University and industrial robotics laboratories need a fixed robot torso with two arms and hands that can pick up, place and pour from household objects at an ordinary table. People work beside it, so it has to stop safely and let go of anyone it has pinned. Visitors should see at a glance which way it faces. It looks down on its work with a depth camera, which must be shaded from ceiling lamps.

The elbow must be able to swing aside while the hand stays still, so that one arm can work round the other. Nothing may hang from the arms that an object could snag. The robot stands on a concrete floor that may be drilled. The laboratory's own computer and power supply stand apart.

The maker is a small precision machine shop. It has no production moulds or dies, and one fitter must be able to build and test each driven joint on a bench.

| Need | Target or limit |
|---|---|
| Yearly number | 20 |
| Grasp point, hand level | 650 mm ahead of the torso's axis, 850 mm above the floor |
| Object held without time limit, hand level | 2.5 kg, up to 90 mm across |
| Load at each arm's end flange, hand and all fittings included | 10 kg |
| Tool mount | ISO 9409-1-40-4-M6 |
| Speed at the tool mount, arm stretched | at least 0.4 m/s |
| Repeatability of the hand | 1 mm |
| Turn toward side tables | at least 75° each way |
| Stand's footprint, without leads | 500 x 500 mm |
| Height, arms lowered | 1,700 mm |
| Mass | 110 kg |
| Supply | 24 V DC, 720 W |
| Spilled drinks | arm joints to IP54 |
| Stop button | usable 2.5 m away; posture and grip are kept |
| Freeing a person after supply failure | possible for 20 minutes |

---

## What the table asks of an arm

I put the shoulders 1,285 mm up, with 651 mm from shoulder to wrist. A wrist 850 mm up then lies √(651² − 435²) = 484 mm ahead. A level hand adds 294 mm to the middle of its grip, so the reach is 778 mm.

The worst shoulder load is a stretched, level arm. I take the arm at 20 kg, centred 0.33 m out: 65 N m. Ten kilograms at the end flange, 0.733 m out, add 72 N m. That makes 137 N m.

## Where the axes go

Six axes would place the hand, but would fix the elbow for each hand pose. A seventh, rolling the upper arm, frees it. Its 2.4 kg drive, 172 mm from the shoulder, costs only 4 N m. The first three axes meet in one point, and so do the last three.

Loops of cable outside the arms would snag, so every arm joint is hollow. Planetary gears with 5 arcminutes of play would move the end flange by 0.00145 × 733 = 1.1 mm from one shoulder joint alone. I choose strain wave gears.

## Three sizes of joint, built alike

Waist and shoulder use a large module, upper arm roll and elbow a medium one, forearm roll a small one. Each is a closed unit with motor, gear, brake, two encoders and board, so it can be run in on the bench.

| Axis | Needed, N m | Motor × ratio, before losses | Rated, N m | Brake at output, N m |
|---|---|---|---|---|
| Shoulder, both | 137 | 1.7 × 160 = 272 | 216 | 416 |
| Upper arm roll, elbow | 56 | 0.65 × 160 = 104 | 80 | 176 |
| Forearm roll | 14 | 0.28 × 100 = 28 | 21 | 42 |
| Wrist bend | 13.4 | 0.2 × 100 = 20 | 14 | 32 |
| Flange roll, 2.5 kg 100 mm off axis | 2.5 | 0.1 × 100 = 10 | 7 | 32 |

The elbow figure is 10 kg at 405 mm (40 N m) plus about 7 kg of forearm at 230 mm (16 N m). The waist lifts nothing. With both loaded arms stretched sideways, about 37 kg m², it accelerates at 216/37 = 5.8 rad/s².

One crossed roller bearing carries each output, Ø108 in the large module. The waist's takes 2 × 136.7 = 273 N m of tilt when both arms reach forward; its supplier must confirm the moment rating.

## A short wrist

Another small module on an angle bracket would put the end flange about 90 + 110 = 200 mm beyond the bend axis. Ten kilograms there ask 19.6 N m of its 21, before its own weight. I cross two short drives in a Ø114 ball instead, which brings the distance down to 82 mm.

A level hand with 2.5 kg asks 2.5 × 9.81 × 0.294 = 7.2 N m, plus about 5.8 for hand and sensor.

## Fingers that pass each other

Two flat jaws touch a can along two lines only. I use three fingers, two of which turn through 90° on equal gears. Tendons from motors in the forearm would have to cross the wrist, so each finger joint has its own Ø25 motor and 100:1 gear inside the link.

At a friction coefficient of 0.5, holding 2.5 kg needs 24.5 N from the thumb, or 24.5 × 0.043 = 1.1 N m at its root; 2.1 is rated. With root links opened 40°, a Ø90 can touches their pads 26 mm from the root axes. Its centre then lies 309 mm from the wrist's bend axis, which raises the wrist's load to 2.5 × 9.81 × 0.309 + 5.8 = 13.4 N m. Pads opened so far push the can out, since tan 40° = 0.84 exceeds 0.5: the tips must hold it in, with forces still to be worked out.

Root links are 26 mm wide and forks 39. With roots offset by 33 mm, a finger folds past the thumb with 33 − 13 − 19.5 = 0.5 mm to spare at the fork and 33 − 2 × 16.3 = 0.4 mm between the joint housings. Play in the spread gears can take more: 0.16 / 11 × 57 = 0.8 mm at the thumb. A spring must be added to take it up.

## Leads that twist only where they may

Power and bus run from board to board through the hollow shafts and covered brackets. A split grommet holds them at each end of each cable tube. In a large module a half turn is spread over 110 mm, and no plug feels it. Finger leads are flat and lie coiled in the joint covers.

## Stand, chest and head

Two loaded arms reaching forward tip with 273 N m. The robot and its loads, 98 kg, resist with 98 × 9.81 × 0.2 = 192 N m, so it needs its four M12 anchors. A Ø120 x 4 column leans 0.5 mrad, or 0.4 mm at the grasp point. A Ø80 x 4 tube would lean 3.6 times as much.

The camera must look about 43° down to the grasp point; its cradle tilts to 45° and is clamped by two levers. A bought hard hat shows which way the robot faces, and its peak shades the lens.

## Stopping, holding and freeing

Stopping in software alone would trust the controller. The button therefore opens two contactors in series through a safety relay, and brakes that need no power fall in. A battery buffer feeds the fingers' grip and three guarded buttons, which release one arm or the waist. Lifted brakes alone would leave fingers closed on someone's hand, so each arm's button also opens a switch in its hand's grip supply, which stays open until the next reset. What the fingers hold then drops. Their gears still resist: each newton metre at a root asks 1 / 0.043 = 23 N at the middle of its pad, so the force to push the fingers open has to be measured. A loaded arm, once freed, sinks: lifting it off someone takes 137 / 0.733 = 187 N at its flange while the button is held, so a lifting aid is needed.

Closed straight onto empty drives, both contactors could weld shut in the inrush. A precharge unit in the switch box therefore fills the drives through 10 Ω, with 24 / 10 = 2.4 A at most, and lets the second contactor close after 1 s. I allow the boards 20 mF in all: the time constant is then 10 × 0.02 = 0.2 s, and 24 × e⁻⁵ = 0.16 V is left to make up. The resistor has a guided relay of its own, which every stop opens and the safety relay reads. Every board waits 2 s after the reset before it starts its drive.

## Pieces for twenty robots a year

| Pieces | Material | Process and what it asks |
|---|---|---|
| Floor plate, column, column flange | steel S235 | laser-cut, sawn, turned; welded |
| Module housings, wrist ball, waist adapter | aluminium 6061-T6 | turned; round seats, drilled faces |
| Chest, shelf, angle brackets | aluminium 6061-T6 | milled; open pockets |
| Wrist bracket | aluminium A356 | sand-cast; its curved duct needs a core |
| Output flanges; finger links and knuckles | aluminium 7075-T6 | turned; turned or milled |
| Rotor shafts | steel 42CrMo4 | turned |
| Cable tubes | stainless 304 | turned |
| Spread gears | steel C45 | hobbed |
| Lead holders, finger lids | stainless 304 | laser-cut |
| Boards | FR4 | etched and assembled |

Motors, strain wave gears, bearings, brakes, encoders, force sensors, camera and switchgear are bought.

## Building and opening it

Modules are tested first. The wrist drives share a board that is fitted on the arm, so on the bench they need a test board, still to be made. The column is anchored, then waist, chest and arms follow outward, with the harness plugged at each joint. The ball's cap closes over its board once all its leads are plugged. Spare coils let a hand be plugged before it is seated. The three main fuses are changed from outside the waist.

## Check

| Target | Verdict |
|---|---|
| Twenty a year | met in process: the sand casting needs a pattern and a core box, not a permanent mould; shop hours for 20 × 27 = 540 joints with strain wave gears aren't shown yet |
| Grasp point, 650 mm | met: 778 mm straight ahead of a shoulder, √(778² − 283²) = 725 mm on the centre line |
| 2.5 kg, Ø90 | to be tested: an estimated 13.4 of 14 N m at the wrist leaves little margin, and the grip is unproven |
| 10 kg at the end flange | met on torque for a load centred at the flange: 12 of 14 N m at the wrist; beside the hand, 7.3 kg must be centred within (14 − 5.8) / (7.3 × 9.81) = 0.114 m of the bend axis, and the buyer has to say where it lies; bearing moments to be confirmed |
| ISO tool mount | met, on the force sensor: four M6 on Ø40 |
| Speed, 0.4 m/s | met: 0.70 rad/s × 0.775 m = 0.54 m/s |
| Repeatability | to be tested |
| Waist turn, 75° | met: 90° each way |
| Footprint, 500 x 500 mm | met: 400 x 420 mm with the cable gland |
| Height, 1,700 mm | met: about 1,540 mm at the worst head tilt |
| Mass, 110 kg | met: estimated at 83 to 92 kg |
| Supply | missed until limited: two arms at 15 A take 720 W, and logic up to 48 W more; the controller must limit arms and waist together to 672 W; to be tested |
| IP54 | to be tested once bracket covers and ball caps have gaskets, which they lack; the hands are not sealed |
| Stop button, 2.5 m | met for reach: about 3.3 m of lead; holding to be tested |
| Freeing | missed for a hand caught in the fingers, as long as the force to push them open is unknown, and for anyone under a loaded arm until there is a lifting aid; otherwise 20 minutes at 2 A leave 0.43 of 1.1 Ah, enough to lift one arm's brakes for 5 minutes at 2 + 2.7 A; to be tested |

Some limits stay open. A 7.3 kg load at the flange and a full grasp are alternatives: together they ask 19 N m of the wrist, above its rating, so I must ask the buyer whether both are needed. Opposed root links meet when both lean about 10° beyond upright, which the controller must avoid. The camera's lead hangs free behind the column, where an arm could catch it, and needs a guide.

One fault I do not accept. Travel, speed and force are limited in software only, which could fold an arm onto someone, so a safe stop beside people is missed. A monitor independent of the controller must trip the safety relay when any joint of waist or arms exceeds its limits; its sensors, these limits and the time it takes to stop an arm have to be worked out, and the contact forces have to be measured.

The model that follows still lacks the monitor, the spring for the spread gears, the gaskets, the guide for the camera's lead and the lifting aid; its release waits until these are added, and tested together with the grip cut-off and the precharge.

design.py (build123d, millimetres) builds the pieces and their assembly, and ends with product, the parts list, where each made piece names the folder of its shop programs. Its other words: bodies: what moves as one, the first standing still; joins: how the copies of a body hold; joints: a tree, each at 0 in the pose drawn; stops: copies that meet at the end of a range; couples: gears, screws, belts and cables; cables: drawn only; order: each copy with the way it comes from, and how far; show: about six seconds of the product at work; stands: false if it is held, hung or bolted down; mounted: what a wall, door or bench holds; beside: lies by the product; yearly: how many are made in a year; spec: the ratings, loads, sizes and flows of such a product; drives: what moves each axis; tools: tool points with their payload. Part 1 of 5:

FILE: design.py
"""Dual-arm torso: two seven-axis modular arms with ball wrists and three-finger hands on a waist and a column."""

import math
from collections import defaultdict
from dataclasses import dataclass, replace
from functools import cache

from build123d import *


# ---------------------------------------------------------------- axes
SHOULDER_X, SHOULDER_Z = 283, 1285
UPPER_ARM, FOREARM = 328, 323
BALL_TO_FLANGE, BALL_TO_HAND, BALL_TO_FINGERS = 82, 150, 251
AXES = ("shoulder roll", "shoulder bend", "upper arm roll", "elbow", "forearm roll", "wrist bend", "flange roll")
TRAVEL = (180, 123, 180, 125, 180, 115, 170)  # each way from the stretched arm
FINGER_TRAVEL, SPREAD_TRAVEL = 90, 90
WAIST_TRAVEL, HEAD_TILT = 90, (-10, 45)
POSE = {"right": (0, 0, 90, 89, 0, 0, 0), "left": (32, -53, -149, 92, 85, -50, 142)}
GRIP = {"right": (-70, 10), "left": (-21, 68)}  # finger roots and finger tips

# ---------------------------------------------------------------- screws and fits
# Screws are class 12.9 with zinc flake, set with thread locker; each bolt circle carries its drive's peak torque by friction.
PITCH = {2: 0.4, 2.5: 0.45, 3: 0.5, 4: 0.7, 5: 0.8, 6: 1, 8: 1.25, 12: 1, 16: 1.5, 20: 1.5}  # from M12, the fine threads of panel fittings
CLEARANCE = {2: 2.4, 2.5: 2.9, 3: 3.4, 4: 4.5, 5: 5.5, 6: 6.6, 12: 13.5}
HEAD = {2: 3.8, 2.5: 4.5, 3: 5.5, 4: 7, 5: 8.5, 6: 10}  # ISO 4762
COUNTERBORE = {2: 4.2, 2.5: 5, 3: 6, 4: 7.5, 5: 9, 6: 11}
SUNK_HEAD = 2.24  # ISO 10642 head, in thread diameters
KEY = {2: 1.5, 2.5: 2, 3: 2.5, 4: 3, 5: 4, 6: 5}
SLIP, PILOT_PLAY, GEAR_PLAY, PRESS, BOND, LEAD_IN = 0.04, 0.08, 0.02, 0.02, 0.06, 0.5
SEAL_PRESS, LIP_PRESS, GROMMET_PRESS = 0.3, 0.8, 0.2
MINIATURE_PRESS = 0.003  # k5, under the 683 bearings
UP, DOWN, LEFT, RIGHT, FRONT, BACK = (0, 0, 1), (0, 0, -1), (-1, 0, 0), (1, 0, 0), (0, -1, 0), (0, 1, 0)


# ---------------------------------------------------------------- leads, and the split grommets that hold them at both ends of each cable tube
MAIN, POWER, LIGHT_POWER, BUS, THIN_LEAD = 4.6, 4.4, 3.2, 2.4, 1.6  # diameters: one core of 6 mm2; cores of 1.5 mm2; cores of 0.5 mm2; signal leads
RIBBON = 0.4  # thickness of the fingers' flat leads
MAIN_LEAD = 12  # two cores of 6 mm2 and the thin ones in one sheath


@dataclass(frozen=True)
class Grommet:
    name: str
    seat: float
    neck: float
    power: float  # the power lead that it takes
    power_lanes: tuple
    bus_lanes: tuple


LARGE_GROMMET = Grommet("Large grommet", 16, 13, POWER, ((-3.2, 0), (3.2, 0)), ((0, -4), (0, 4)))
SMALL_GROMMET = Grommet("Small grommet", 9, 7, LIGHT_POWER, ((-1.3, 0),), ((1.7, 0),))
GROMMET_BODY, GROMMET_LIP, HOLDER, HOLDER_RISE, HOLDER_LEG = 3.5, 1, 1, 5, 7


# ---------------------------------------------------------------- drives, along z from the rear face to the output face
@dataclass(frozen=True, kw_only=True)
class Drive:
    name: str
    length: float
    body: float  # outside diameter
    end: float  # diameter of both end bands
    band: float = 0  # where the output band begins
    circle: float  # bolt circle of both faces, with its thread
    screw: float
    pilot: float  # centring bore of both faces
    flange: float  # output flange's thickness
    lug: float = 0  # what a bracket's screws clamp, and how far they go in
    grip: float = 0
    vent: tuple = ()  # angle and height of the vent screw
    cover_bore: float = 0  # all that follows lies inside
    brake: float
    brake_circle: float
    brake_screw: float
    brake_screw_length: float = 12
    brake_grip: float = 7
    brake_plate: float = 2
    brake_body: float = 0  # of a slim brake, which is screwed on by three ears
    carrier: float = 3
    stator: float
    stator_length: float
    yoke: float = 4.2
    motor_lead: float = 1.2  # thickness of its flat three-core lead
    magnet: float
    shaft: float
    shaft_bore: float
    bearing: float
    lip: float = 1  # in front of the floating bearing
    tube: float
    tube_bore: float
    tube_bearing: float
    tube_lip: float = 0.5  # what the tube stops short of the output flange
    code_ring: float  # the output encoder's magnet
    code_disc: float  # the rotor encoder's disc
    code_hub: float = 3
    spline: float
    spline_width: float
    cup: float
    cup_length: float
    cup_pilot: float
    cam_width: float
    boss: float
    boss_length: float
    gear_circle: float
    gear_screw: float
    gear_screw_length: float
    gear_screws: int = 6
    out_circle: float
    out_screw: float
    out_screw_length: float
    out_screws: int
    race: float
    roller: float
    roller_width: float = 12
    pocket_width: float = 0
    gear_pocket: float = 0
    board: str = ""
    z_code: float = 15.5
    z_carrier: float = 29.5
    z_stator: float = 33
    brake_length: float = 12
    end_turn: float = 4
    gear_size: int
    ratio: int
    motor_torque: float
    brake_torque: float
    rated: float
    peak: float
    speed: float
    grams: tuple  # stator, magnets, brake, gear set, output bearing

    z_flange = property(lambda s: s.length - s.flange)
    z_floor = property(lambda s: s.length - RECESS * bool(s.board))
    z_heads = property(lambda s: s.z_flange - 1 - s.gear_screw)
    z_roller = property(lambda s: s.z_flange - s.roller_width)
    z_gear = property(lambda s: s.z_roller - s.cup_length)
    z_seam = property(lambda s: s.z_gear + s.spline_width - SKIRT)
    z_grease = property(lambda s: s.z_gear + s.spline_width + 5)
    z_cam = property(lambda s: s.z_gear + s.cam_width)
    z_washer = property(lambda s: s.z_gear - s.lip - WASHER_ROOM)
    z_wall = property(lambda s: s.z_washer - BEARING_WIDTH)
    z_turns = property(lambda s: s.z_stator + s.stator_length + 0.5)
    z_core = property(lambda s: s.z_stator + s.stator_length - s.end_turn)
    z_seat = property(lambda s: s.z_carrier + s.carrier)
    z_brake = property(lambda s: s.z_carrier - s.brake_length)
    z_brake_heads = property(lambda s: s.z_seat + s.brake_grip - s.brake_screw_length)
    z_shaft = property(lambda s: s.z_code + CODE_RING + 0.5)
    z_hub = property(lambda s: s.z_shaft + s.code_hub)
    z_board = property(lambda s: s.z_code - CODE_GAP)
    z_sockets = property(lambda s: s.z_board - BOARD_THICKNESS)
    z_disc = property(lambda s: s.z_board + OPTICAL_SENSOR + OPTICAL_GAP)
    z_holder = property(lambda s: s.z_sockets - HOLDER_RISE - HOLDER if s.board else 0)
    z_grommet = property(lambda s: s.z_flange + 1 + GROMMET_BODY)
    z_tube = property(lambda s: s.z_board - 3 if s.board else s.z_code)
    z_tube_end = property(lambda s: s.z_flange - s.tube_lip)
    grommet = property(lambda s: LARGE_GROMMET if s.tube_bore > LARGE_GROMMET.neck else SMALL_GROMMET)
    hub_seat = property(lambda s: s.shaft - 1)
    ring_seat = property(lambda s: s.tube - 0.3)
    flat = property(lambda s: s.hub_seat / 2 - FLAT)
    lead_radius = property(lambda s: s.stator / 2 - (5 if s.gear_size > 17 else 3.5))
    lead_slot = property(lambda s: 7 if s.gear_size > 17 else 4.5)
    opening = property(lambda s: s.pilot - 6)
    dowel = property(lambda s: min(s.screw, 4))
    gear_angles = property(lambda s: range(30, 390, 360 // s.gear_screws))
    gear_grip = property(lambda s: s.gear_screw_length - (s.z_heads - s.z_gear))
    out_angles = property(lambda s: range(0, 360, 360 // s.out_screws))


# The modules have standard cup gears, and the wrist has the short ones; `rated` is what the motor gives, within the gear's limit of mean torque.
LARGE = Drive(
    name="Large", length=124, body=122, end=114, band=94, circle=102, screw=5, pilot=66, flange=8, lug=8, grip=8, vent=(180, 29), cover_bore=90,
    brake=93, brake_circle=87, brake_screw=3, stator=80, stator_length=26, motor_lead=2.2, magnet=52, shaft=30, shaft_bore=19, bearing=37,
    tube=17, tube_bore=14, tube_bearing=23, code_ring=30, code_disc=40, spline=110, spline_width=14, cup=82, cup_length=42, cup_pilot=26, cam_width=14, boss=52, boss_length=10,
    gear_circle=100, gear_screw=4, gear_screw_length=60, gear_screws=12, out_circle=41, out_screw=6, out_screw_length=25, out_screws=12, race=76, roller=108,
    pocket_width=14, gear_pocket=9.5, board="Drive board", gear_size=32, ratio=160, motor_torque=1.7, brake_torque=2.6, rated=216, peak=372, speed=40, grams=(430, 90, 300, 890, 680))
MEDIUM = Drive(
    name="Medium", length=116, body=105, end=98, band=88, circle=87, screw=4, pilot=60, flange=8, lug=7, grip=7, vent=(180, 29), cover_bore=77,
    brake=78, brake_circle=71, brake_screw=3, stator=64, stator_length=22, motor_lead=1.6, magnet=41, shaft=30, shaft_bore=19, bearing=37,
    tube=17, tube_bore=14, tube_bearing=23, code_ring=30, code_disc=40, spline=85, spline_width=10, cup=62, cup_length=34, cup_pilot=21, cam_width=10, boss=42, boss_length=8,
    gear_circle=75, gear_screw=4, gear_screw_length=50, gear_screws=12, out_circle=31, out_screw=5, out_screw_length=25, out_screws=9, race=55, roller=85,
    pocket_width=14, gear_pocket=8, board="Drive board", gear_size=25, ratio=160, motor_torque=0.65, brake_torque=1.1, rated=80, peak=176, speed=40, grams=(220, 45, 190, 420, 400))
SMALL = Drive(
    name="Small", length=110, body=84, end=78, band=80, circle=69, screw=3, pilot=52, flange=7, lug=6, grip=6, vent=(60, 42), cover_bore=60,
    brake=61, brake_circle=55, brake_screw=3, stator=48, stator_length=20, magnet=29, shaft=20, shaft_bore=12, bearing=27,
    tube=10, tube_bore=8, tube_bearing=15, code_ring=23, code_disc=32, spline=60, spline_width=7, cup=43, cup_length=26.5, cup_pilot=13, cam_width=7, boss=28, boss_length=8,
    gear_circle=54, gear_screw=3, gear_screw_length=45, out_circle=20, out_screw=4, out_screw_length=25, out_screws=8, race=36, roller=62, roller_width=13,
    pocket_width=12, board="Small drive board", z_code=19.5, z_carrier=33.5, z_stator=37,
    gear_size=17, ratio=100, motor_torque=0.28, brake_torque=0.42, rated=21, peak=54, speed=40, grams=(95, 22, 110, 150, 210))
WRIST = Drive(  # the flange roll
    name="Wrist", length=62, body=50, end=55, circle=46, screw=3, pilot=40, flange=5, lug=4, grip=4,
    brake=50, brake_body=39, brake_circle=44, brake_screw=2, brake_screw_length=8, brake_grip=4.5, brake_plate=1.5, carrier=2, stator=38, stator_length=15, magnet=23, shaft=15, shaft_bore=9, bearing=21,
    tube=8, tube_bore=6.6, tube_bearing=10, code_ring=13, code_disc=17, spline=50, spline_width=6, cup=36, cup_length=11, cup_pilot=11, cam_width=5.5, boss=24, boss_length=4,
    gear_circle=44, gear_screw=2.5, gear_screw_length=20, out_circle=17, out_screw=3, out_screw_length=16, out_screws=9, race=29, roller=50, roller_width=8,
    z_code=2.5, z_carrier=16, z_stator=19, brake_length=14, end_turn=3, gear_size=14, ratio=100, motor_torque=0.1, brake_torque=0.32, rated=7, peak=19, speed=72, grams=(45, 12, 80, 60, 85))
BEND = replace(  # the wrist bend: the next size of motor and gear on the same shaft and tube
    WRIST, name="Bend", length=63.5, body=60, brake=58, brake_circle=53, stator=48, magnet=29, tube_lip=2, spline=60, spline_width=7, cup=43, cup_length=12.5, cup_pilot=13, cam_width=7, boss=28,
    gear_circle=54, gear_screw=3, gear_screw_length=22, out_circle=21, race=36, roller=62, gear_size=17, motor_torque=0.2, rated=14, peak=30, grams=(70, 20, 82, 100, 130))
MODULES = (LARGE, MEDIUM, SMALL)
DRIVES = (*MODULES, WRIST, BEND)

REAR_BAND, REAR_LENGTH, REAR_WEB, REAR_SCREW_SEAT = 20, 24, 3, 16
RECESS, SPIGOT, SKIRT, SEAM = 2.5, 2, 3, 0.5
O_RING, GROOVE_Z, GROOVE_WIDTH, GROOVE_DEPTH = 1.5, 21, 2, 1.15
BEARING_WIDTH, WASHER_ROOM, FLAT, CUP_SPIGOT, BRAKE_DISC, BRAKE_GAP, BRAKE_EAR = 4, 1, 0.8, 3, 1.5, 0.2, 7
BOARD_THICKNESS, CODE_GAP, CODE_RING = 1.6, 2.5, 3
OPTICAL_SENSOR, OPTICAL_GAP = 0.95, 0.75  # its height on the board, and the middle of its working range
BOARD_PIN, BOARD_PIN_DEPTH, BOARD_PIN_ANGLES = 2, 3.5, (135, 345)  # two dowels centre the board on the disc
PORT, VENT_LENGTH, GREASE_ANGLE = 4, 6, 195  # thread of the vent screw and the grease plug
DOWEL_LENGTH, DOWEL_DEPTH = 10, 5.5
FACE_ANGLES = range(15, 360, 30)
SIX_ANGLES = range(15, 360, 60)
RIB_ANGLES = range(30, 360, 60)
POCKET_ANGLES = range(0, 360, 60)
GEAR_POCKET_ANGLES = [a for a in FACE_ANGLES if a != GREASE_ANGLE]
BRAKE_ANGLES, POST_ANGLES, LEAD_ANGLE, NESTING_ANGLE = (30, 150, 270), (0, 120, 240), 90, 210
ENCODER_HEAD, ENCODER_CIRCLE, ENCODER_ANGLES = 25, 31, (120, 300)


@dataclass(frozen=True)
class Board:
    diameter: float
    hole: float
    circle: float
    screw: float
    plugs: dict  # where each socket stands
    bay: bool = False  # cut out for the spread motor
    on_brake: bool = False  # pinned to a module's brake, and notched for the motor and brake leads
    width: float = 0  # of an oblong board, whose length stands as its diameter

    notch = property(lambda b: (0, LEAD_NOTCH / 2 - b.diameter / 2))
    spots = property(lambda b: [polar(b.circle, a) for a in ((0, 180) if b.width else POST_ANGLES)])
    pins = property(lambda b: [polar(b.circle, -a) for a in BOARD_PIN_ANGLES if b.on_brake])


LEAD_NOTCH, BOARD_CORNER = 8, 3
BOARDS = {
    "Drive board": Board(75, 19, 66, 2.5, {"power in": (0, 23.3), "power out": (17.3, 15.6), "bus in": (17.3, -2), "bus out": (25.3, -2), "motor": (4.5, -21.5), "brake": (17.5, -15)}, on_brake=True),
    "Small drive board": Board(58, 12, 50, 2.5, {"power in": (0, 19), "power out": (16, 8), "bus in": (-13, 0), "bus out": (-21, 0), "motor": (11, -18), "brake": (1.5, -16)}, on_brake=True),
    "Wrist board": Board(68, 18, 60, 2.5, {"power in": (21, 9.5), "power out": (-23, 0), "bus in": (0, 19), "bus out": (0, 27), "motor 6": (19, -10), "motor 7": (-18, -13),
                                            "brake 6": (15, -20), "brake 7": (-18, 13), "encoder 6": (0, -19), "encoder 7": (0, -27)}),
    "Hand board": Board(70, 0, 61, 2.5, {"power in": (-4, 12), "bus in": (-4, -16), "sensor": (-20, -2), "finger 1": (-4, 25), "finger 2": (6, -25), "finger 3": (-25, 0), "spread": (13, -8)}, bay=True),
    "Finger board": Board(40, 0, 32, 2.5, {"in": (0, -8), "root": (-9, 8), "tip": (9, 8), "root pad": (-10, -8), "tip pad": (10, -8)}, width=23),
}


# ---------------------------------------------------------------- angle brackets: the cap lies along y, the foot along z
@dataclass(frozen=True, kw_only=True)
class Bracket:
    name: str
    cap: Drive
    foot: Drive
    reach: float  # bend axis to the foot's face
    heel: float  # bend axis to the foot's inner face
    toe: float  # how far the foot passes the roll axis
    knee: float  # where the slanted back ends

    y_cap = property(lambda b: b.cap.length / 2)
    y_top = property(lambda b: b.y_cap + b.cover.cap_depth)
    z_lug = property(lambda b: b.reach - b.foot.lug)
    cover = property(lambda b: COVERS[b.cap])


@dataclass(frozen=True)
class Cover:
    diameter: float
    width: float
    tab: float
    cap_depth: float
    circle: float
    row_x: tuple
    row_z: tuple

    spots = property(lambda c: [polar(c.circle, a)[::-1] for a in range(60, 301, 30)]
                     + [(k * x, z) for k in (-1, 1) for x, z in (*zip(c.row_x, c.row_z), *((x, c.tab - 6) for x in c.row_x))])


COVERS = {LARGE: Cover(118, 74, 80, 26, 106, (10, 28), (54, 48)), MEDIUM: Cover(103, 60, 72, 23, 91, (9.5, 23), (48, 43))}
COVER_THICKNESS, COVER_SCREW, COVER_BLEND = 3, 3, 7
SHOULDER_BRACKET = Bracket(name="Shoulder bracket", cap=LARGE, foot=LARGE, reach=100, heel=76, toe=43, knee=92)
UPPER_ARM_BRACKET = Bracket(name="Upper arm bracket", cap=LARGE, foot=MEDIUM, reach=114, heel=78, toe=38, knee=92)
ELBOW_BRACKET = Bracket(name="Elbow bracket", cap=MEDIUM, foot=MEDIUM, reach=UPPER_ARM - UPPER_ARM_BRACKET.reach - MEDIUM.length, heel=68, toe=38, knee=82)
FOREARM_BRACKET = Bracket(name="Forearm bracket", cap=MEDIUM, foot=SMALL, reach=102, heel=71, toe=30, knee=82)
BRACKETS = (SHOULDER_BRACKET, UPPER_ARM_BRACKET, ELBOW_BRACKET, FOREARM_BRACKET)
CAP_ANGLES = (45, 105, 165, 195, 255, 315)  # from the arm
FOOT_ANGLES = range(75, 286, 30)  # from the arm
GUSSET, GUSSET_END, BRACKET_BLEND, MODULE_GAP = 13, -10, 12, 1
CAP_FLOOR, FOOT_FLOOR, DUCT = 5, 3, 12  # the duct passes an XT30 plug

# ---------------------------------------------------------------- wrist, about the ball's centre; the bend axis is y
BALL, BALL_FLAT, BALL_SIDE, BALL_SEAM, BALL_MOUTH, BALL_ROOM = 114, 46, 38, -36, 70, 86
BALL_CAP_CIRCLE, BALL_CAP_ANGLES, BALL_CAP_SEAT = 77, (45, 135, 225, 315), -38
WRIST_LEDGE_Y, WRIST_LEDGE_BORE, WRIST_LEDGE = -22, 54, 4  # carries the wrist board
BEND_DRIVE_Y, ROLL_DRIVE_Z = 4, BALL_TO_FLANGE - WRIST.length
HEAD_SEAT = BEND_DRIVE_Y + BEND.length
BEND_SPIGOT, BEND_SPIGOT_LENGTH, BEND_CIRCLE, BEND_SEAT, BEND_ROOM, BEND_ROOM_Y, HEAD_OPENING = 65, 4, 73, 41, 70, HEAD_SEAT - BEND.flange, 29
BALL_VENTS = ((-5, 17), (5, 17))  # two plugged holes in the cap, toward the neck
NECK, NECK_CIRCLE, NECK_SCREW, NECK_SEAT = 66, 58.5, 2.5, 7
TOOL_RING, TOOL_RING_HEIGHT, TOOL_RING_ANGLES = 92, 11, (0, 180)
SENSOR, SENSOR_TOP, SENSOR_CIRCLE, SENSOR_BORE, SENSOR_LUG = 84, 124, 74, 16, 7
TOOL_CIRCLE, TOOL_PILOT, TOOL_DOWEL, TOOL_ANGLES, TOOL_LUG = 40, 25, 6, (45, 135, 225, 315), 7  # ISO 9409-1-40-4-M6
WRIST_FOOT_Z, WRIST_FOOT, WRIST_RING, WRIST_RING_HEIGHT = -88, 84, 88, 13
WRIST_ADAPTER_Z = FOREARM_BRACKET.reach + SMALL.length - FOREARM
WRIST_RING_Z = WRIST_FOOT_Z - WRIST_RING_HEIGHT / 2
# The ring's two halves wedge the flanges of bracket and adapter together with 17 kN when their screws are set to 1.5 N m
COUPLING, COUPLING_NECK, COUPLING_PILOT, COUPLING_BORE, COUPLING_TAPER, COUPLING_PLAY = 68, 60, 44, 38, 15, 1
COUPLING_TOP, COUPLING_FACE, COUPLING_RIM = WRIST_FOOT_Z - 3, WRIST_FOOT_Z - 7, 2.3
COUPLING_DOWEL_CIRCLE, COUPLING_DOWEL_ANGLES = 52, (45, 165)
CLAMP_GAP, CLAMP_SCREW_X, CLAMP_LUG = 1.5, 39.5, 6
SPANNER_HOLE, SPANNER_DEPTH, SPANNER_Z, SPANNER_ANGLES = 6, 6, WRIST_FOOT_Z + 5, range(180, 361, 45)
HEAD_DISC, HEAD_INNER, HEAD_OUTER, HEAD_ROUND = 88, 48, 86, 12
WRIST_COVER, WRIST_COVER_Y, WRIST_COVER_CIRCLE, WRIST_POCKET = 68, 81, 60, 54
# sections of the swan neck: inner edge (y, z), outer edge (y, z), half width
SWAN_NECK = (((-42, -88), (42, -88), 42), ((-40, -77), (47, -83), 42), ((-27, -67), (54, -79), 42), ((0, -62), (62, -73), 41),
             ((28, -59), (70, -65), 40), ((48, -49), (79, -52), 39), ((55, -34), (84, -35), 39), ((57, -12), (85, -12), 39))
SWAN_DUCT = (((-21, -91), (21, -91), 21), ((-20, -81), (33, -82), 24), ((-3, -71), (45, -75), 25), ((31, -66), (57, -67), 22),
             ((56, -51), (70, -52), 19), ((68, -36), (78, -37), 18), ((73, -16), (80, -16), 16))

# ---------------------------------------------------------------- hand, along z from the ball's centre
HAND_BASE, HAND_BASE_HEIGHT, HAND_BORE, HAND_CONE_TOP = 84, 12, 72, 188
HAND_RING_Z, HAND_RING_ANGLES = BALL_TO_HAND + 6, range(0, 360, 60)
HAND_FLOOR, HAND_OPENING, HAND_WALL, HAND_CORNER, SPACER = 165, 52, 3, 23, 3
PALM_Z, PALM_TOP = 220, 229
FINGER_ROOTS = ((19, 33), (19, -33), (-38, 0))
PALM_SCREW_RADIUS, PALM_SCREW_SPREAD = 38.2, 8
PALM_DOWEL, PALM_DOWEL_CIRCLE, STOP_DEPTH, THUMB_HOLE = 3, 78, 7.2, 28
STEM, STEM_BORE, STEM_END, STEM_FLAT, STEM_BEARING, STEM_BEARING_WIDTH, STEM_COLLAR = 10, 5, 208, 4.5, 19, 7, 12.5
KNUCKLE_DISC, KNUCKLE_FOOT = 46, PALM_TOP + 0.5 - BALL_TO_FINGERS
ROOT_LINK, TIP_LINK = 86.5, 68.5
GEAR_MODULE, GEAR_TEETH, GEAR_Z, GEAR_WIDTH, GEAR_HUB, GEAR_TOP, BACKLASH, PINION_BORE = 1, 22, 209, 5, 16, 219.5, 0.08, 6
SET_SCREW_Z, SET_SCREW_ANGLE = 217, 90 + 90 / GEAR_TEETH
PINION, IDLER = (19, 11), (19, -11)
BRIDGE_Z, BRIDGE_THICKNESS, BRIDGE_X, BRIDGE_POST, BRIDGE_WIDTH, BRIDGE_SCREWS, BRIDGE_DOWELS = 203, 3, (-8, 30), 12, 24, 8, 18
SPREAD_MOTOR, SPREAD_MOTOR_LENGTH, SPREAD_MOTOR_CIRCLE, SPREAD_MOTOR_PILOT = 22, 56, 17, 10
SPREAD_BAY, SPREAD_BAY_Z = SPREAD_MOTOR + 2, BRIDGE_Z - SPREAD_MOTOR_LENGTH - 3


# The root link has an eye at each end, which is the housing of a drive; knuckle and tip link are forks round these eyes.
EYE, CHEEK, FORK_GAP, FORK_WIDTH, CROTCH, ROOT_WIDTH = 35, 23, 35, 39, 18.5, 26  # a root link passes fork and eye of the finger opposite
STOP_PITCH = CHEEK + PALM_DOWEL + SLIP  # the pins meet the knuckle's flat


@dataclass(frozen=True)
class FingerDrive:
    """The drive of every finger joint, along z across its fork from the motor's side"""
    name: str = "Finger"
    stator: float = 25
    stator_length: float = 10
    end_turn: float = 3
    turns: float = 22.6
    yoke: float = 2.8
    magnet: float = 14
    shaft: float = 3
    flat: float = 1.2
    bearing: float = 7
    bearing_width: float = 3
    spline: float = 30
    spline_width: float = 4.5
    cup: float = 20.4
    cup_length: float = 14
    cup_pilot: float = 6
    boss: float = 12.3
    boss_length: float = 3.2
    gear_circle: float = 25.5
    gear_screw: float = 2
    gear_angles: tuple = (30, 120, 210, 300)
    out_circle: float = 9.4
    out_screw: float = 2
    out_angles: range = range(0, 360, 60)
    race: float = 25
    roller: float = 32
    z_lid: float = 1.2  # the cover's outer face
    z_seat: float = 4  # and the eye's face under it
    z_stator: float = 5.5
    z_gear: float = 19.5
    gear_size: int = 8
    ratio: int = 100
    motor_torque: float = 0.032
    speed: float = 210
    grams: tuple = (12, 4, 24)  # stator, magnets, gear set

    hub_seat = property(lambda s: s.shaft)
    roller_seat = property(lambda s: s.roller + SLIP)  # the thin ring is bonded in
    z_rear = property(lambda s: s.z_seat + 1)
    z_core = property(lambda s: s.z_stator + s.stator_length - s.end_turn)
    z_wall = property(lambda s: s.z_stator + s.stator_length + 0.5)
    z_washer = property(lambda s: s.z_gear - 0.3)
    z_cam = property(lambda s: s.z_gear + s.spline_width)
    z_roller = property(lambda s: s.z_gear + s.cup_length)
    z_face = property(lambda s: FORK_GAP - s.z_lid)
    z_race = property(lambda s: s.z_face - BEARING_WIDTH)


FINGER = FingerDrive()
FINGER_TORQUE = {"root": (2.1, 4), "tip": (1.4, 2.8)}  # rated and peak; the motor gives 2.2 N m for good, and the gear bears 2.4 and 4.8
EYE_COVER_CIRCLE, EYE_COVER_ANGLES = 29.6, (60, 180, 300)
PIVOT, PIVOT_LENGTH, PIVOT_BUSH, PIVOT_BUSH_LENGTH, PIVOT_BOSS, COIL_ROOM, COIL_DEPTH, COIL_HOLE = 3, 6, 4.5, 3, 8, 23, 2.3, (9.8, 3)  # a flat lead lies coiled in each cover
FINGER_DUCT, BUSH_BORE, BUSH_LENGTH, EYE_DUCT, EYE_DUCT_Y, PAD_HOLE, SMALL_BUSH_BORE = 5, 3.6, 12, 3.4, 10, 3, 2.4
ROOT_BACK, ROOT_FACE, ROOT_BLEND, ROOT_PAD = -11, 12, 5, (20, ROOT_LINK - 20, 23)
ROOT_POCKET, ROOT_POCKET_FLOOR, FINGER_LID_END, FINGER_LID_SCREW = (22, ROOT_LINK - 22, 24), 8, 16, 19  # holds the finger's board under a lid
TIP_FORK, TIP_WIDTH, TIP_FACE, TIP_NOSE, TIP_PAD, TIP_POCKET_FLOOR = 23, 24, 9, 3, (24, TIP_LINK - 1.5, 19), -6
PAD_THICKNESS, PAD_BACKING, PAD_CORNER, PAD_LEAD = 2, 1, 1.5, 16
CABLE_BUSHES = {"Cable bush": (FINGER_DUCT, BUSH_BORE, BUSH_LENGTH), "Cover bush": (COIL_HOLE[1], SMALL_BUSH_BORE, round(FINGER.z_rear - FINGER.z_lid - COIL_DEPTH, 1)),
                "Pad bush": (PAD_HOLE, SMALL_BUSH_BORE, ROOT_FACE - ROOT_POCKET_FLOOR)}  # hole, bore and length

# ---------------------------------------------------------------- column, waist, chest and head
FLOOR_PLATE, FLOOR_PLATE_THICKNESS, FLOOR_CORNER, ANCHOR_PITCH = 400, 12, 30, 330
FLOOR_WAIST, FLOOR_HOLLOW = 260, 130  # the plate is drawn in between its anchors on three sides
COLUMN, COLUMN_WALL, COLUMN_TOP, COLUMN_FLANGE, COLUMN_FLANGE_THICKNESS, COLUMN_COLLAR = 120, 4, 1000, 228, 25, 16
WAIST_DISC, WAIST_DISC_HEIGHT, WAIST_CONE, WAIST_CONE_HEIGHT, WAIST_NECK, WAIST_ROOM, WAIST_PILOT, WAIST_CIRCLE = 178, 16, 140, 32, 122, 112, 130, 160
WAIST_ANGLES, WAIST_LUG = range(0, 360, 30), 9
CHEST_Z, CHEST_BASE, CHEST_WIDTH, CHEST_TOP, CHEST_PLATE = 1195, 12, 150, 1351, 12
WAIST_Z = CHEST_Z - LARGE.length
SOCKET_Z = 1047
SOCKETS, SOCKET_LENGTH = {"Power socket": (57, 20), "Data socket": (103, 16)}, 13  # angle and thread
FUSE_ANGLES, FUSE_THREAD, FUSE_BODY, FUSE_DEPTH = {"left": 33, "waist": 81, "right": 147}, 16, 13, 40
RELEASE_ANGLES, RELEASE_THREAD = {"left": 13, "waist": 125, "right": 167}, 12  # buttons that lift the brakes while they are held
# The stop circuit stands in a box on the floor plate, behind the column, and lies open when its lid is off
SWITCH_BOX, SWITCH_BOX_Y, SWITCH_WALL, SWITCH_POST, SWITCH_LUG, GLAND_THREAD, STOP_THREAD = (220, 120, 80), 135, 3, 12, 4, 20, 16
PORT_THREADS = GLAND_THREAD, GLAND_THREAD, STOP_THREAD
SWITCH_FLOOR = FLOOR_PLATE_THICKNESS + SWITCH_WALL
CONTACTOR, CONTACTOR_HEIGHT, CONTACTOR_PITCH, CONTACTOR_STUDS, CONTACTOR_X = 38, 40, 50, 20, (25, 72)
RELAY, RELAY_SHOULDER, RELAY_NOSE, RELAY_PITCH, RELAY_X = (90, 17.5, 58), 44, 45, 80, -82
BUFFER, BUFFER_PITCH, BUFFER_X = (88, 56, 50), 98, -34
PRECHARGE, PRECHARGE_PITCH, PRECHARGE_AT = (36, 22, 30), 46, (68, 44)  # lies along the back wall; its place is counted from the box's middle
STUD_Z = SWITCH_FLOOR + CONTACTOR_HEIGHT + 3
CHEST_NECK, CHEST_ARCH, CHEST_RIB_X, CHEST_RIB, CHEST_POCKET, CHEST_RIM = 76, (1272, 1338), 25, 14, (1243, 1331, 2), 8
CHEST_SCREW_Z, CHEST_HOLE_Z, CHEST_FOOT_X = (1221, 1261, 1301, 1341), 1336, 60
CHEST_INSIDE = CHEST_WIDTH / 2 - CHEST_PLATE
MOUNT_THICKNESS, MOUNT_ROOM, MOUNT_ANGLES = 22, 84, (15, 45, 135, 165, 195, 225, 315, 345)
MOUNT_DOWEL_Y, CHEST_HOLLOW = 56, (1225, 1329, 6)
MOUNT_FACE = SHOULDER_X - SHOULDER_BRACKET.reach - LARGE.length
LID_WIDTH, LID_THICKNESS, LID_SCREW_Y = 96, 7, 45
SHELF_WIDTH, SHELF_Y, SHELF_THICKNESS, SHELF_SCREWS = 204, (-75, 5), 9, (41, (-62, -8))
SHELF_Z = CHEST_TOP + LID_THICKNESS
POST_X, POST_DEPTH, POST_SCREW_Y = (63, 92), 40, 12
TILT_Y, TILT_Z, TILT_BORE, STOP_RADIUS, STOP_PIN = -35, 1383, 6.1, 12, 4
CHEEK_THICKNESS, CHEEK_Y, CHEEK_TOP, CHEEK_NOSE = 10, (-22, 27), 48, 14
VISOR_Z, VISOR_THICKNESS, VISOR_SCREW_Z, VISOR_WINDOW = (13, 48), 3, (20, 38), (110, 16)
CAMERA, CAMERA_Z, CAMERA_SCREW_X = (178, 25, 32), 31, 72
HELMET_Y, HELMET_Z, HELMET_WALL, HELMET_PEAK, HELMET_RAKE = 20, 51, 2.5, 30, 3
HELMET_ROWS = ((0, 98, 118), (18, 93, 113), (44, 79, 98), (66, 58, 75), (81, 35, 47), (89, 13, 18))  # height, half width, half length
HELMET_SCREWS, HELMET_BOSS, HELMET_BOSS_Z = ((10, 41), (20, 41)), 18, 20
STOP_BOX, STOP_BOX_AT = (90, 70, 55), (-330, 120)
STOP_COIL_AT, STOP_COIL, STOP_TURNS = (-325, -30), (60, 100), 5.5  # the 3 m of its lead that reach the table
RESET_BUTTON, RESET_Z = 16, 25  # on its back


# ---------------------------------------------------------------- sketch and feature helpers
def polar(diameter, angle):
    return diameter / 2 * math.cos(math.radians(angle)), diameter / 2 * math.sin(math.radians(angle))


def ring(diameter, angles, z):
    """Points on a bolt circle about z."""
    return [(*polar(diameter, a), z) for a in angles]


def ring_y(diameter, angles, y):
    """Points on a bolt circle about y, counted from z toward x."""
    return [(x, y, z) for z, x in (polar(diameter, a) for a in angles)]


def spokes(diameter, angles, z):
    """Points round a rim, each with its outward direction."""
    return [((*polar(diameter, a), z), (*polar(2, a), 0)) for a in angles]


def keyed(angles):
    """A bolt circle with one hole out of step, so that the joint goes together one way only."""
    return [a + 10 * (k == 3) for k, a in enumerate(angles)]


def along(point, way, distance):
    return tuple(Vector(point) + Vector(way) * distance)


def chamfered(outline):
    """Corners (diameter, z, chamfer) of a turned section as points (radius, z); an entry ("arc", diameter, z) is a point on an arc."""
    corners = [Vector(c[-2] / 2, c[-1]) if c[0] == "arc" else Vector(c[0] / 2, c[1]) for c in outline]
    points = []
    for k, (entry, corner) in enumerate(zip(outline, corners)):
        if entry[0] != "arc" and len(entry) == 3:
            points += [(corner + (other - corner).normalized() * entry[2], False) for other in (corners[k - 1], corners[(k + 1) % len(corners)])]
        else:
            points.append((corner, entry[0] == "arc"))
    return [(p.X, p.Y, on_arc) for p, on_arc in points]


def section(outline, plane=Plane.XZ):
    """Half section of a turned piece."""
    points = chamfered(outline)
    with BuildSketch(plane) as half:
        with BuildLine():
            for k, (r, z, on_arc) in enumerate(points):
                after = points[(k + 1) % len(points)]
                if on_arc:
                    ThreePointArc(points[k - 1][:2], (r, z), after[:2])
                elif not after[2]:
                    Line((r, z), after[:2])
        make_face()
    return half.sketch


def tube_outline(outer, inner, z0, z1, edge=0.2):
    return [(inner, z0), *((outer, z, edge) if edge else (outer, z) for z in (z0, z1)), (inner, z1)]


def rod(points, way, diameter, depth, mode=Mode.ADD):
    """Cylinders that begin at the points and run against `way`."""
    with Locations(*[Plane(p, z_dir=way) for p in points]):
        Cylinder(diameter / 2, depth, align=(Align.CENTER, Align.CENTER, Align.MAX), mode=mode)


def drill(points, way, diameter, depth):
    """Holes whose mouths lie at the points and face `way`."""
    rod(points, way, diameter, depth, Mode.SUBTRACT)


def tap(points, way, size, grip):
    """Blind threads for screws that go in by `grip`, with the core hole below them."""
    drill(points, way, size - PITCH[size], grip + 4 * PITCH[size])
    drill(points, way, size, grip + 2 * PITCH[size])


def counterbore(points, way, size, seat, depth):
    drill(points, way, CLEARANCE[size], depth)
    drill(points, way, COUNTERBORE[size], seat)


def countersink(points, way, size, depth):
    drill(points, way, CLEARANCE[size], depth)
    with Locations(*[Plane(p, z_dir=way) for p in points]):
        Cone(0, SUNK_HEAD * size / 2, SUNK_HEAD * size / 2, align=(Align.CENTER, Align.CENTER, Align.MAX), mode=Mode.SUBTRACT)


def block(x, y, z, mode=Mode.ADD):
    """A box between the limits given for each axis."""
    with Locations((sum(x) / 2, sum(y) / 2, sum(z) / 2)):
        Box(abs(x[1] - x[0]), abs(y[1] - y[0]), abs(z[1] - z[0]), mode=mode)


def both(half):
    return -half, half


def near(shapes, *points):
    """The vertices or edges whose centres lie nearest to the points."""
    return [min(shapes, key=lambda s: (s.center() - Vector(p)).length) for p in points]


def side_plane(y):
    """A sketch plane across y with x to the right and z upward; extruding goes toward -y."""
    return Plane.XZ.offset(-y)


ABOUT_Y = Plane.XY  # a section in this plane revolves about y


# ---------------------------------------------------------------- drive pieces that the shop makes
def rear_housing_outline(s):
    spigot, root = s.end - PILOT_PLAY, s.end - 2 * GROOVE_DEPTH
    return [(s.pilot, 0, LEAD_IN), (spigot, 0, LEAD_IN), (spigot, GROOVE_Z), (root, GROOVE_Z), (root, GROOVE_Z + GROOVE_WIDTH), (spigot, GROOVE_Z + GROOVE_WIDTH),
            (spigot, REAR_LENGTH, 0.3), (s.cover_bore, REAR_LENGTH, 0.3), (s.cover_bore, REAR_WEB), (s.pilot, REAR_WEB)]


def make_rear_housing(s):
    """Closes the module over its board, and carries the rear bolt circle."""
    with BuildPart() as housing:
        revolve(section(rear_housing_outline(s)), Axis.Z)
        tap(ring(s.circle, FACE_ANGLES, 0), DOWN, s.screw, s.grip)
        counterbore(ring(s.circle, RIB_ANGLES, 0), DOWN, s.screw, REAR_SCREW_SEAT, REAR_LENGTH)
        drill(ring(s.circle, [0], 0), DOWN, s.dowel, DOWEL_DEPTH)
    return housing.part


def motor_housing_outline(s):
    """In the modules the circular spline's seat is bored in the motor housing, and the spline centres the gear housing."""
    inside = [(s.bearing - 2.5, s.z_gear), (s.bearing - 2.5, s.z_gear - s.lip), (s.bearing, s.z_gear - s.lip), (s.bearing, s.z_wall, 0.3), (s.stator - 2, s.z_wall),
              (s.stator - 2, s.z_core), (s.stator, s.z_core), (s.stator, s.z_seat, LEAD_IN)]
    if not s.board:
        return inside + [(s.spline - GEAR_PLAY, s.z_seat, 0.3), (s.spline - GEAR_PLAY, s.z_gear, 0.3)]
    return inside + [(s.brake, s.z_seat), (s.brake, REAR_LENGTH, 0.3), (s.end, REAR_LENGTH), (s.end, REAR_BAND, LEAD_IN), (s.body, REAR_BAND, 2),
                     (s.body, s.z_seam, LEAD_IN), (s.spline, s.z_seam, LEAD_IN), (s.spline, s.z_gear)]


def housing_pocket(s):
    """Radius of the centre line, half angle and floor of the six pockets between the ribs."""
    radius = s.end / 2 - 0.5 - s.pocket_width / 2
    return radius, 30 - math.degrees((s.screw + 1.5 + s.pocket_width / 2) / radius), s.z_gear - s.gear_grip - 5


def turns_room(s):
    """Diameters of the ring pocket for end turns that reach past the front bearing."""
    return s.magnet + 2, s.stator - 2


def vent_spot(s):
    return spokes(s.body, s.vent[:1], s.vent[1])


def grease_spot(s):
    return spokes(s.body, [GREASE_ANGLE], s.z_grease)


def make_motor_housing(s):
    """Holds the stator and the floating rotor bearing; the gear is screwed to its front."""
    with BuildPart() as housing:
        revolve(section(motor_housing_outline(s)), Axis.Z)
        if s.z_turns > s.z_wall:
            revolve(section(tube_outline(*turns_room(s)[::-1], s.z_wall, s.z_turns, 0)), Axis.Z, mode=Mode.SUBTRACT)
        if s.board:
            radius, half, floor = housing_pocket(s)
            with BuildSketch(Plane.XY.offset(REAR_LENGTH)):
                for angle in POCKET_ANGLES:
                    SlotArc(Edge.make_circle(radius, start_angle=angle - half, end_angle=angle + half), s.pocket_width)
            extrude(amount=floor - REAR_LENGTH, mode=Mode.SUBTRACT)
            tap(ring(s.circle, RIB_ANGLES, REAR_LENGTH), DOWN, s.screw, s.grip + s.grip % 2)
            (point, way), = vent_spot(s)
            drill([point], way, PORT, VENT_LENGTH + 2)
        tap(ring(s.brake_circle, BRAKE_ANGLES, s.z_seat), DOWN, s.brake_screw, s.brake_grip)
        tap(ring(s.gear_circle, s.gear_angles, s.z_gear), UP, s.gear_screw, s.gear_grip)
    return housing.part


def gear_housing_bore(s):
    return [(s.roller, s.z_flange - SEAM, 0.3), (s.roller, s.z_roller), (s.cup + 3, s.z_roller), (s.cup + 3, s.z_gear + s.spline_width), (s.spline, s.z_gear + s.spline_width)]


def gear_housing_outline(s):
    skirt, step = s.z_seam + 0.2, (s.body - s.end) / 2
    return gear_housing_bore(s) + [(s.spline, skirt, LEAD_IN), (s.body, skirt, LEAD_IN), (s.body, s.band - step / 2), (s.body - step, s.band), (s.end, s.band), (s.end, s.z_flange - SEAM, LEAD_IN)]


def gear_pocket(s, angle):
    """One of the slots between the gear's screws."""
    radius = s.cup / 2 + 3 + s.gear_pocket / 2
    half = 15 - math.degrees((s.gear_screw + s.gear_pocket / 2) / radius)
    return Edge.make_circle(radius, start_angle=angle - half, end_angle=angle + half), s.gear_pocket


def make_gear_housing(s):
    """Centres the output bearing on the circular spline; the gear is greased through a plug in its wall."""
    with BuildPart() as housing:
        revolve(section(gear_housing_outline(s)), Axis.Z)
        drill(ring(s.gear_circle, s.gear_angles, s.z_roller), UP, CLEARANCE[s.gear_screw], s.cup_length - s.spline_width)
        if s.gear_pocket:
            with BuildSketch(Plane.XY.offset(s.z_gear + s.spline_width)):
                for angle in GEAR_POCKET_ANGLES:
                    SlotArc(*gear_pocket(s, angle))
            extrude(amount=s.cup_length - s.spline_width, mode=Mode.SUBTRACT)
        (point, way), = grease_spot(s)
        drill([point], way, PORT - PITCH[PORT], (s.body - s.cup) / 2)
        drill([point], way, PORT, VENT_LENGTH)
    return housing.part


def bend_housing_outline():
    s, seat, top, middle = BEND, BALL_SIDE - BEND_DRIVE_Y, BALL_FLAT - BEND_DRIVE_Y, (BALL_SIDE + BALL_FLAT) / 2
    return gear_housing_bore(s) + [(s.spline, seat - BEND_SPIGOT_LENGTH, LEAD_IN), (BEND_SPIGOT - PILOT_PLAY, seat - BEND_SPIGOT_LENGTH, LEAD_IN), (BEND_SPIGOT - PILOT_PLAY, seat), (chord(BALL_SIDE), seat),
                                   ("arc", chord(middle), middle - BEND_DRIVE_Y), (chord(BALL_FLAT), top), (NECK, top), (NECK, s.z_flange - SEAM, 0.3)]


def make_bend_housing():
    """Gear housing of the wrist bend; its flange completes the ball's side."""
    s = BEND
    with BuildPart() as housing:
        revolve(section(bend_housing_outline()), Axis.Z)
        drill(ring(s.gear_circle, s.gear_angles, s.z_roller), UP, CLEARANCE[s.gear_screw], s.cup_length - s.spline_width)
        counterbore(ring(BEND_CIRCLE, RIB_ANGLES, BALL_FLAT - BEND_DRIVE_Y), UP, 3, BALL_FLAT - BEND_SEAT, BALL_FLAT - BALL_SIDE)
    return housing.part


def neck_outline():
    s, seat = WRIST, BALL_FLAT - ROLL_DRIVE_Z
    return gear_housing_bore(s) + [(s.spline, seat - SPIGOT, 0.3), (s.end - 2 - PILOT_PLAY, seat - SPIGOT, 0.3), (s.end - 2 - PILOT_PLAY, seat), (NECK + 1, seat, 0.3),
                                   (NECK + 1, seat + 3), (NECK, seat + 3.5), (NECK, s.z_flange - SEAM, 0.3)]


def make_neck():
    """Gear housing of the flange roll, standing on the ball."""
    s, top, seat = WRIST, WRIST.z_flange - SEAM, BALL_FLAT - ROLL_DRIVE_Z
    with BuildPart() as housing:
        revolve(section(neck_outline()), Axis.Z)
        drill(ring(s.gear_circle, s.gear_angles, s.z_roller), UP, CLEARANCE[s.gear_screw], s.cup_length - s.spline_width)
        counterbore(ring(NECK_CIRCLE, POCKET_ANGLES, top), UP, NECK_SCREW, top - seat - NECK_SEAT, top - seat)
    return housing.part


def flange_rear(s):
    return [(s.grommet.seat, s.z_flange + 1, 0.3), (s.race, s.z_flange + 1), (s.race, s.z_flange, 0.3)]


def output_flange_outline(s):
    if not s.board:
        return flange_rear(s) + [(s.end - PILOT_PLAY, s.z_flange, 0.3), (s.end - PILOT_PLAY, s.length, LEAD_IN), (s.grommet.seat, s.length, LEAD_IN)]
    return flange_rear(s) + [(s.end, s.z_flange, LEAD_IN), (s.end, s.length, LEAD_IN), (s.pilot, s.length, LEAD_IN), (s.pilot, s.z_floor), (s.grommet.seat, s.z_floor, LEAD_IN)]


def make_output_flange(s):
    with BuildPart() as flange:
        revolve(section(output_flange_outline(s)), Axis.Z)
        drill(ring(s.out_circle, s.out_angles, s.z_floor), UP, CLEARANCE[s.out_screw], s.flange)
        drill(ring(s.circle, FACE_ANGLES if s.board else keyed(SIX_ANGLES), s.length), UP, s.screw, s.flange)
        if s.board:
            drill(ring(s.circle, [0], s.length), UP, s.dowel, DOWEL_DEPTH)
    return flange.part


def tool_flange_outline():
    s, skirt = WRIST, WRIST.length - TOOL_RING_HEIGHT
    return flange_rear(s) + [(NECK + 1, s.z_flange), (NECK + 1, skirt, LEAD_IN), (TOOL_RING, skirt, 1.5), (TOOL_RING, s.length, 1.5), (s.pilot - PILOT_PLAY, s.length),
                             (s.pilot - PILOT_PLAY, s.length + SPIGOT, LEAD_IN), (s.race - 3, s.length + SPIGOT), (s.race - 3, s.length), (s.grommet.seat, s.length, LEAD_IN)]


def tool_ring_spots():
    return spokes(TOOL_RING, TOOL_RING_ANGLES, WRIST.length - TOOL_RING_HEIGHT / 2)


def make_tool_flange():
    s = WRIST
    with BuildPart() as flange:
        revolve(section(tool_flange_outline()), Axis.Z)
        drill(ring(s.out_circle, s.out_angles, s.length), UP, CLEARANCE[s.out_screw], s.flange)
        drill(ring(SENSOR_CIRCLE, keyed(RIB_ANGLES), s.length), UP, 4, TOOL_RING_HEIGHT)
        for point, way in tool_ring_spots():
            tap([point], way, 4, 6)
    return flange.part

def rotor_shaft_outline(s):
    hub, seat, cam, shoulder = s.hub_seat - BOND, s.shaft + PRESS / 2, s.hub_seat - GEAR_PLAY, s.z_carrier + BEARING_WIDTH
    support = s.tube_bearing + (BOND if s.board else 0)
    hollow = [(s.shaft_bore, s.z_wall), (s.shaft - 6, s.z_wall), (s.shaft - 6, s.z_shaft, 0.2)] if s.board else [(s.shaft_bore, s.z_shaft, 0.2)]
    return [*hollow, (hub, s.z_shaft, 0.3), (hub, s.z_carrier), (seat, s.z_carrier, 0.2), (seat, shoulder), (s.shaft + 2 - BOND, shoulder, 0.2), (s.shaft + 2 - BOND, s.z_core),
            (s.shaft + 3, s.z_core), (s.shaft + 3, s.z_wall), (seat, s.z_wall), (seat, s.z_washer, 0.2), (cam, s.z_washer), (cam, s.z_cam, 0.3),
            (support, s.z_cam, 0.2), (support, s.z_cam - BEARING_WIDTH), (s.shaft_bore, s.z_cam - BEARING_WIDTH)]


def rotor_flats(s):
    """The flats that drive the brake's hub and the wave generator."""
    return (s.z_shaft, s.z_carrier - 0.5), (s.z_washer + 0.5, s.z_cam)


def make_rotor_shaft(s):
    with BuildPart() as shaft:
        revolve(section(rotor_shaft_outline(s)), Axis.Z)
        for span in rotor_flats(s):
            block((s.flat, s.shaft), both(s.shaft), span, Mode.SUBTRACT)
    return shaft.part


def carrier_outline(s):
    rim, shoulder, boss = s.brake - (SLIP if s.board else 0), s.z_carrier + BEARING_WIDTH, s.bearing + 3
    spigot = [(boss, s.z_seat)] if s.board else [(s.stator - SLIP, s.z_seat), (s.stator - SLIP, s.z_seat + 0.8, 0.2), (boss, s.z_seat + 0.8)]
    return [(s.bearing + PRESS, s.z_carrier, 0.3), (rim, s.z_carrier, 0.3), (rim, s.z_seat, 0.3), *spigot, (boss, shoulder + 1), (s.bearing - 2.5, shoulder + 1),
            (s.bearing - 2.5, shoulder), (s.bearing + PRESS, shoulder)]


def lead_way(s, z0, z1):
    """The slot by which the motor's lead passes."""
    with BuildSketch(Plane.XY.offset(z0)) as slot:
        SlotCenterPoint(polar(s.brake, LEAD_ANGLE), polar(2 * s.lead_radius, LEAD_ANGLE), s.lead_slot)
    return slot.sketch, z1 - z0


def make_carrier(s):
    """Carries the fixed rotor bearing, which the brake clamps against a shoulder."""
    with BuildPart() as carrier:
        revolve(section(carrier_outline(s)), Axis.Z)
        drill(ring(s.brake_circle, BRAKE_ANGLES, s.z_seat), UP, CLEARANCE[s.brake_screw], s.z_seat - s.z_carrier)
        extrude(*lead_way(s, s.z_carrier, s.z_stator), mode=Mode.SUBTRACT)
    return carrier.part


def cable_tube_outline(s):
    shoulder, mouth = s.z_code + CODE_RING, 0.4 if s.board else 0.2
    return [(s.tube_bore, s.z_tube, mouth), (s.ring_seat, s.z_tube, 0.15), (s.ring_seat, shoulder), (s.tube - SLIP, shoulder), (s.tube - SLIP, s.z_tube_end, 0.2), (s.tube_bore, s.z_tube_end, mouth)]


def make_cable_tube(s):
    """Turns with the output and keeps the harness off the rotor; it is bonded in the output bearing only, and lifts out with it."""
    with BuildPart() as tube:
        revolve(section(cable_tube_outline(s)), Axis.Z)
    return tube.part


def make_holder(s):
    """Stands over the board on two of its posts, and holds the leads on the axis, so that their twist never reaches a plug"""
    feet = BOARDS[s.board].spots[1:]
    with BuildPart() as holder:
        with BuildSketch():
            Circle(s.grommet.seat / 2 + 2)
            for x, y in feet:
                SlotCenterPoint((x / 2, y / 2), (x, y), HOLDER_LEG)
            Circle(s.grommet.neck / 2, mode=Mode.SUBTRACT)
            with Locations(*feet):
                Circle(CLEARANCE[2.5] / 2, mode=Mode.SUBTRACT)
        extrude(amount=HOLDER)
    return holder.part


def make_board(name):
    b = BOARDS[name]
    with BuildPart() as board:
        with BuildSketch():
            if b.width:
                RectangleRounded(b.diameter, b.width, BOARD_CORNER)
            else:
                Circle(b.diameter / 2)
            if b.hole:
                Circle(b.hole / 2, mode=Mode.SUBTRACT)
            if b.on_brake:
                SlotCenterPoint((0, -b.diameter / 2), b.notch, LEAD_NOTCH, mode=Mode.SUBTRACT)
                with Locations(*b.pins):
                    Circle((BOARD_PIN + 0.05) / 2, mode=Mode.SUBTRACT)
            if b.bay:
                SlotCenterPoint([2 * v for v in PINION], PINION, SPREAD_BAY, mode=Mode.SUBTRACT)
            with Locations(*b.spots):
                Circle((b.screw + 0.2) / 2, mode=Mode.SUBTRACT)
        extrude(amount=BOARD_THICKNESS)
    return board.part


# ---------------------------------------------------------------- drive pieces that are bought
def make_turned(outline):
    with BuildPart() as piece:
        revolve(section(outline), Axis.Z)
    return piece.part


def make_stator(s):
    """Twelve wound teeth in a laminated ring."""
    bore, outer = s.magnet + 1, s.stator - BOND
    with BuildPart() as stator:
        revolve(section(tube_outline(outer, bore, s.z_stator + s.end_turn, s.z_core)), Axis.Z)
        with BuildSketch(Plane.XY.offset(s.z_stator)):
            with PolarLocations((bore + outer) / 4, 12):
                RectangleRounded((outer - bore) / 2 - s.yoke, bore * 0.25, 1)
        extrude(amount=s.stator_length)
    return stator.part


def make_magnet_ring(s):
    return make_turned(tube_outline(s.magnet, s.shaft + 2, s.z_stator + s.end_turn, s.z_core))


def brake_sizes(s):
    """Friction disc's diameter and its two faces, and the size of its hexagon across flats."""
    front = s.z_carrier - s.brake_plate - BRAKE_GAP
    return s.brake_body - 6 if s.brake_body else 2 * s.lead_radius - s.lead_slot - 3, front - BRAKE_DISC, front, s.shaft + 2.5


def make_brake(s):
    """Drawn released. Its front plate clamps the fixed bearing's outer ring; in the modules it is centred by the motor housing, and carries the board."""
    disc, z0, z1, _ = brake_sizes(s)
    bore, plate = max(s.shaft + 3, s.code_ring + 4), s.z_carrier - s.brake_plate
    body, flange = (s.cover_bore - 2, s.brake - SLIP) if s.board else (s.brake_body, s.brake_body)
    rim = [(body, s.z_brake, 0.3), *([(body, plate), (flange, plate)] if s.board else []), (flange, s.z_carrier)]
    screws = ring(s.brake_circle, BRAKE_ANGLES, s.z_brake)
    with BuildPart() as brake:
        revolve(section([(bore, s.z_brake), *rim, (s.bearing - 2.5, s.z_carrier), (s.bearing - 2.5, plate), (disc + 1, plate), (disc + 1, z0 - BRAKE_GAP), (bore, z0 - BRAKE_GAP)]), Axis.Z)
        if s.board:
            drill(screws, DOWN, COUNTERBORE[s.brake_screw] + 2.5, s.z_brake_heads - s.z_brake)
            extrude(*lead_way(s, s.z_brake, s.z_carrier), mode=Mode.SUBTRACT)
            posts = ring(BOARDS[s.board].circle, POST_ANGLES, s.z_board)
            rod(posts, DOWN, 5, s.z_brake - s.z_board)
            drill(posts, DOWN, 2.5, 7)
            drill(ring(BOARDS[s.board].circle, BOARD_PIN_ANGLES, s.z_brake), DOWN, BOARD_PIN, BOARD_PIN_DEPTH)
        else:
            with BuildSketch(Plane.XY.offset(plate)):
                with PolarLocations(s.brake / 2, len(BRAKE_ANGLES), BRAKE_ANGLES[0]):
                    RectangleRounded((s.brake - body) / 2 + 3, BRAKE_EAR, 2.5, align=(Align.MAX, Align.CENTER))
            extrude(amount=s.brake_plate)
            drill(ring(ENCODER_CIRCLE, ENCODER_ANGLES, s.z_brake), DOWN, 2, 4.5)
        drill(screws, DOWN, CLEARANCE[s.brake_screw], s.brake_length)
    return brake.part


def d_bore(s, z0, z1):
    """Fills a hub's bore out to the shaft's flat."""
    block((s.flat + BOND / 2, s.hub_seat / 2 + 0.3), both(math.sqrt(s.hub_seat * FLAT)), (z0, z1))


def make_brake_hub(s):
    """Bonded on the shaft's flat, it also holds the fixed bearing's inner ring."""
    _, z0, z1, across_flats = brake_sizes(s)
    with BuildPart() as hub:
        with BuildSketch(Plane.XY.offset(z0)):
            RegularPolygon(across_flats / 2, 6, major_radius=False)
        extrude(amount=z1 - z0)
        rod([(0, 0, s.z_carrier)], UP, s.shaft + 2, s.z_carrier - s.z_hub)
        drill([(0, 0, s.z_carrier)], UP, s.hub_seat, s.z_carrier - s.z_hub)
        d_bore(s, s.z_hub, s.z_carrier - 1)
    return hub.part


def make_brake_disc(s):
    """Slides freely along the hub's hexagon."""
    disc, z0, z1, across_flats = brake_sizes(s)
    with BuildPart() as rotor:
        with BuildSketch(Plane.XY.offset(z0)):
            Circle(disc / 2)
            RegularPolygon((across_flats + PILOT_PLAY) / 2, 6, major_radius=False, mode=Mode.SUBTRACT)
        extrude(amount=z1 - z0)
    return rotor.part


def make_rotor_encoder(s):
    """An optical disc of aluminium, dished round the output encoder's magnet, whose field it leaves alone."""
    if not s.board:
        return make_turned(tube_outline(s.code_disc, s.hub_seat, s.z_code, s.z_hub))
    inner, outer = s.code_ring + 1, s.code_ring + 3
    return make_turned([(s.hub_seat, s.z_shaft), (inner, s.z_shaft), (inner, s.z_disc), (s.code_disc, s.z_disc), (s.code_disc, s.z_disc + 1), (outer, s.z_disc + 1), (outer, s.z_hub), (s.hub_seat, s.z_hub)])


def make_output_encoder(s):
    return make_turned(tube_outline(s.code_ring, s.ring_seat - PRESS, s.z_code, s.z_code + CODE_RING))


def make_tube_bush():
    s = WRIST
    return make_turned(tube_outline(s.tube_bearing + PRESS, s.tube + PRESS, s.z_cam - BEARING_WIDTH, s.z_cam))


def make_encoder_head():
    """Lies on the brake's back, with the seat of a grommet in its middle."""
    s = WRIST
    with BuildPart() as head:
        with BuildSketch():
            SlotCenterToCenter(ENCODER_CIRCLE, 6, rotation=ENCODER_ANGLES[0])
            Circle(ENCODER_HEAD / 2)
        extrude(amount=s.z_brake)
        drill([(0, 0, s.z_brake)], UP, s.grommet.seat + 0.5, s.z_brake - HOLDER)
        drill([(0, 0, s.z_brake)], UP, s.grommet.neck, s.z_brake)
        drill(ring(ENCODER_CIRCLE, ENCODER_ANGLES, s.z_brake), UP, CLEARANCE[2], s.z_brake)
    return head.part


def make_grommet(g):
    """Slit to each of its holes, so that it is laid round the leads after threading; its groove begins at z = 0."""
    rim, top = g.seat + GROMMET_PRESS, HOLDER + GROMMET_LIP
    with BuildPart() as grommet:
        revolve(section([(0, -GROMMET_BODY), (rim, -GROMMET_BODY, 0.4), (rim, 0), (g.neck, 0), (g.neck, HOLDER), (rim, HOLDER), (rim, top, 0.4), (0, top)]), Axis.Z)
        with BuildSketch(Plane.XY.offset(-GROMMET_BODY)):
            for lead, lanes in ((g.power, g.power_lanes), (BUS, g.bus_lanes)):
                for x, y in lanes:
                    with Locations(Pos(x, y) * Rot(0, 0, math.degrees(math.atan2(y, x)))):
                        Circle((lead - GROMMET_PRESS) / 2)
                        Rectangle(rim / 2, 0.1, align=(Align.MIN, Align.CENTER))
        extrude(amount=GROMMET_BODY + top, mode=Mode.SUBTRACT)
    return grommet.part
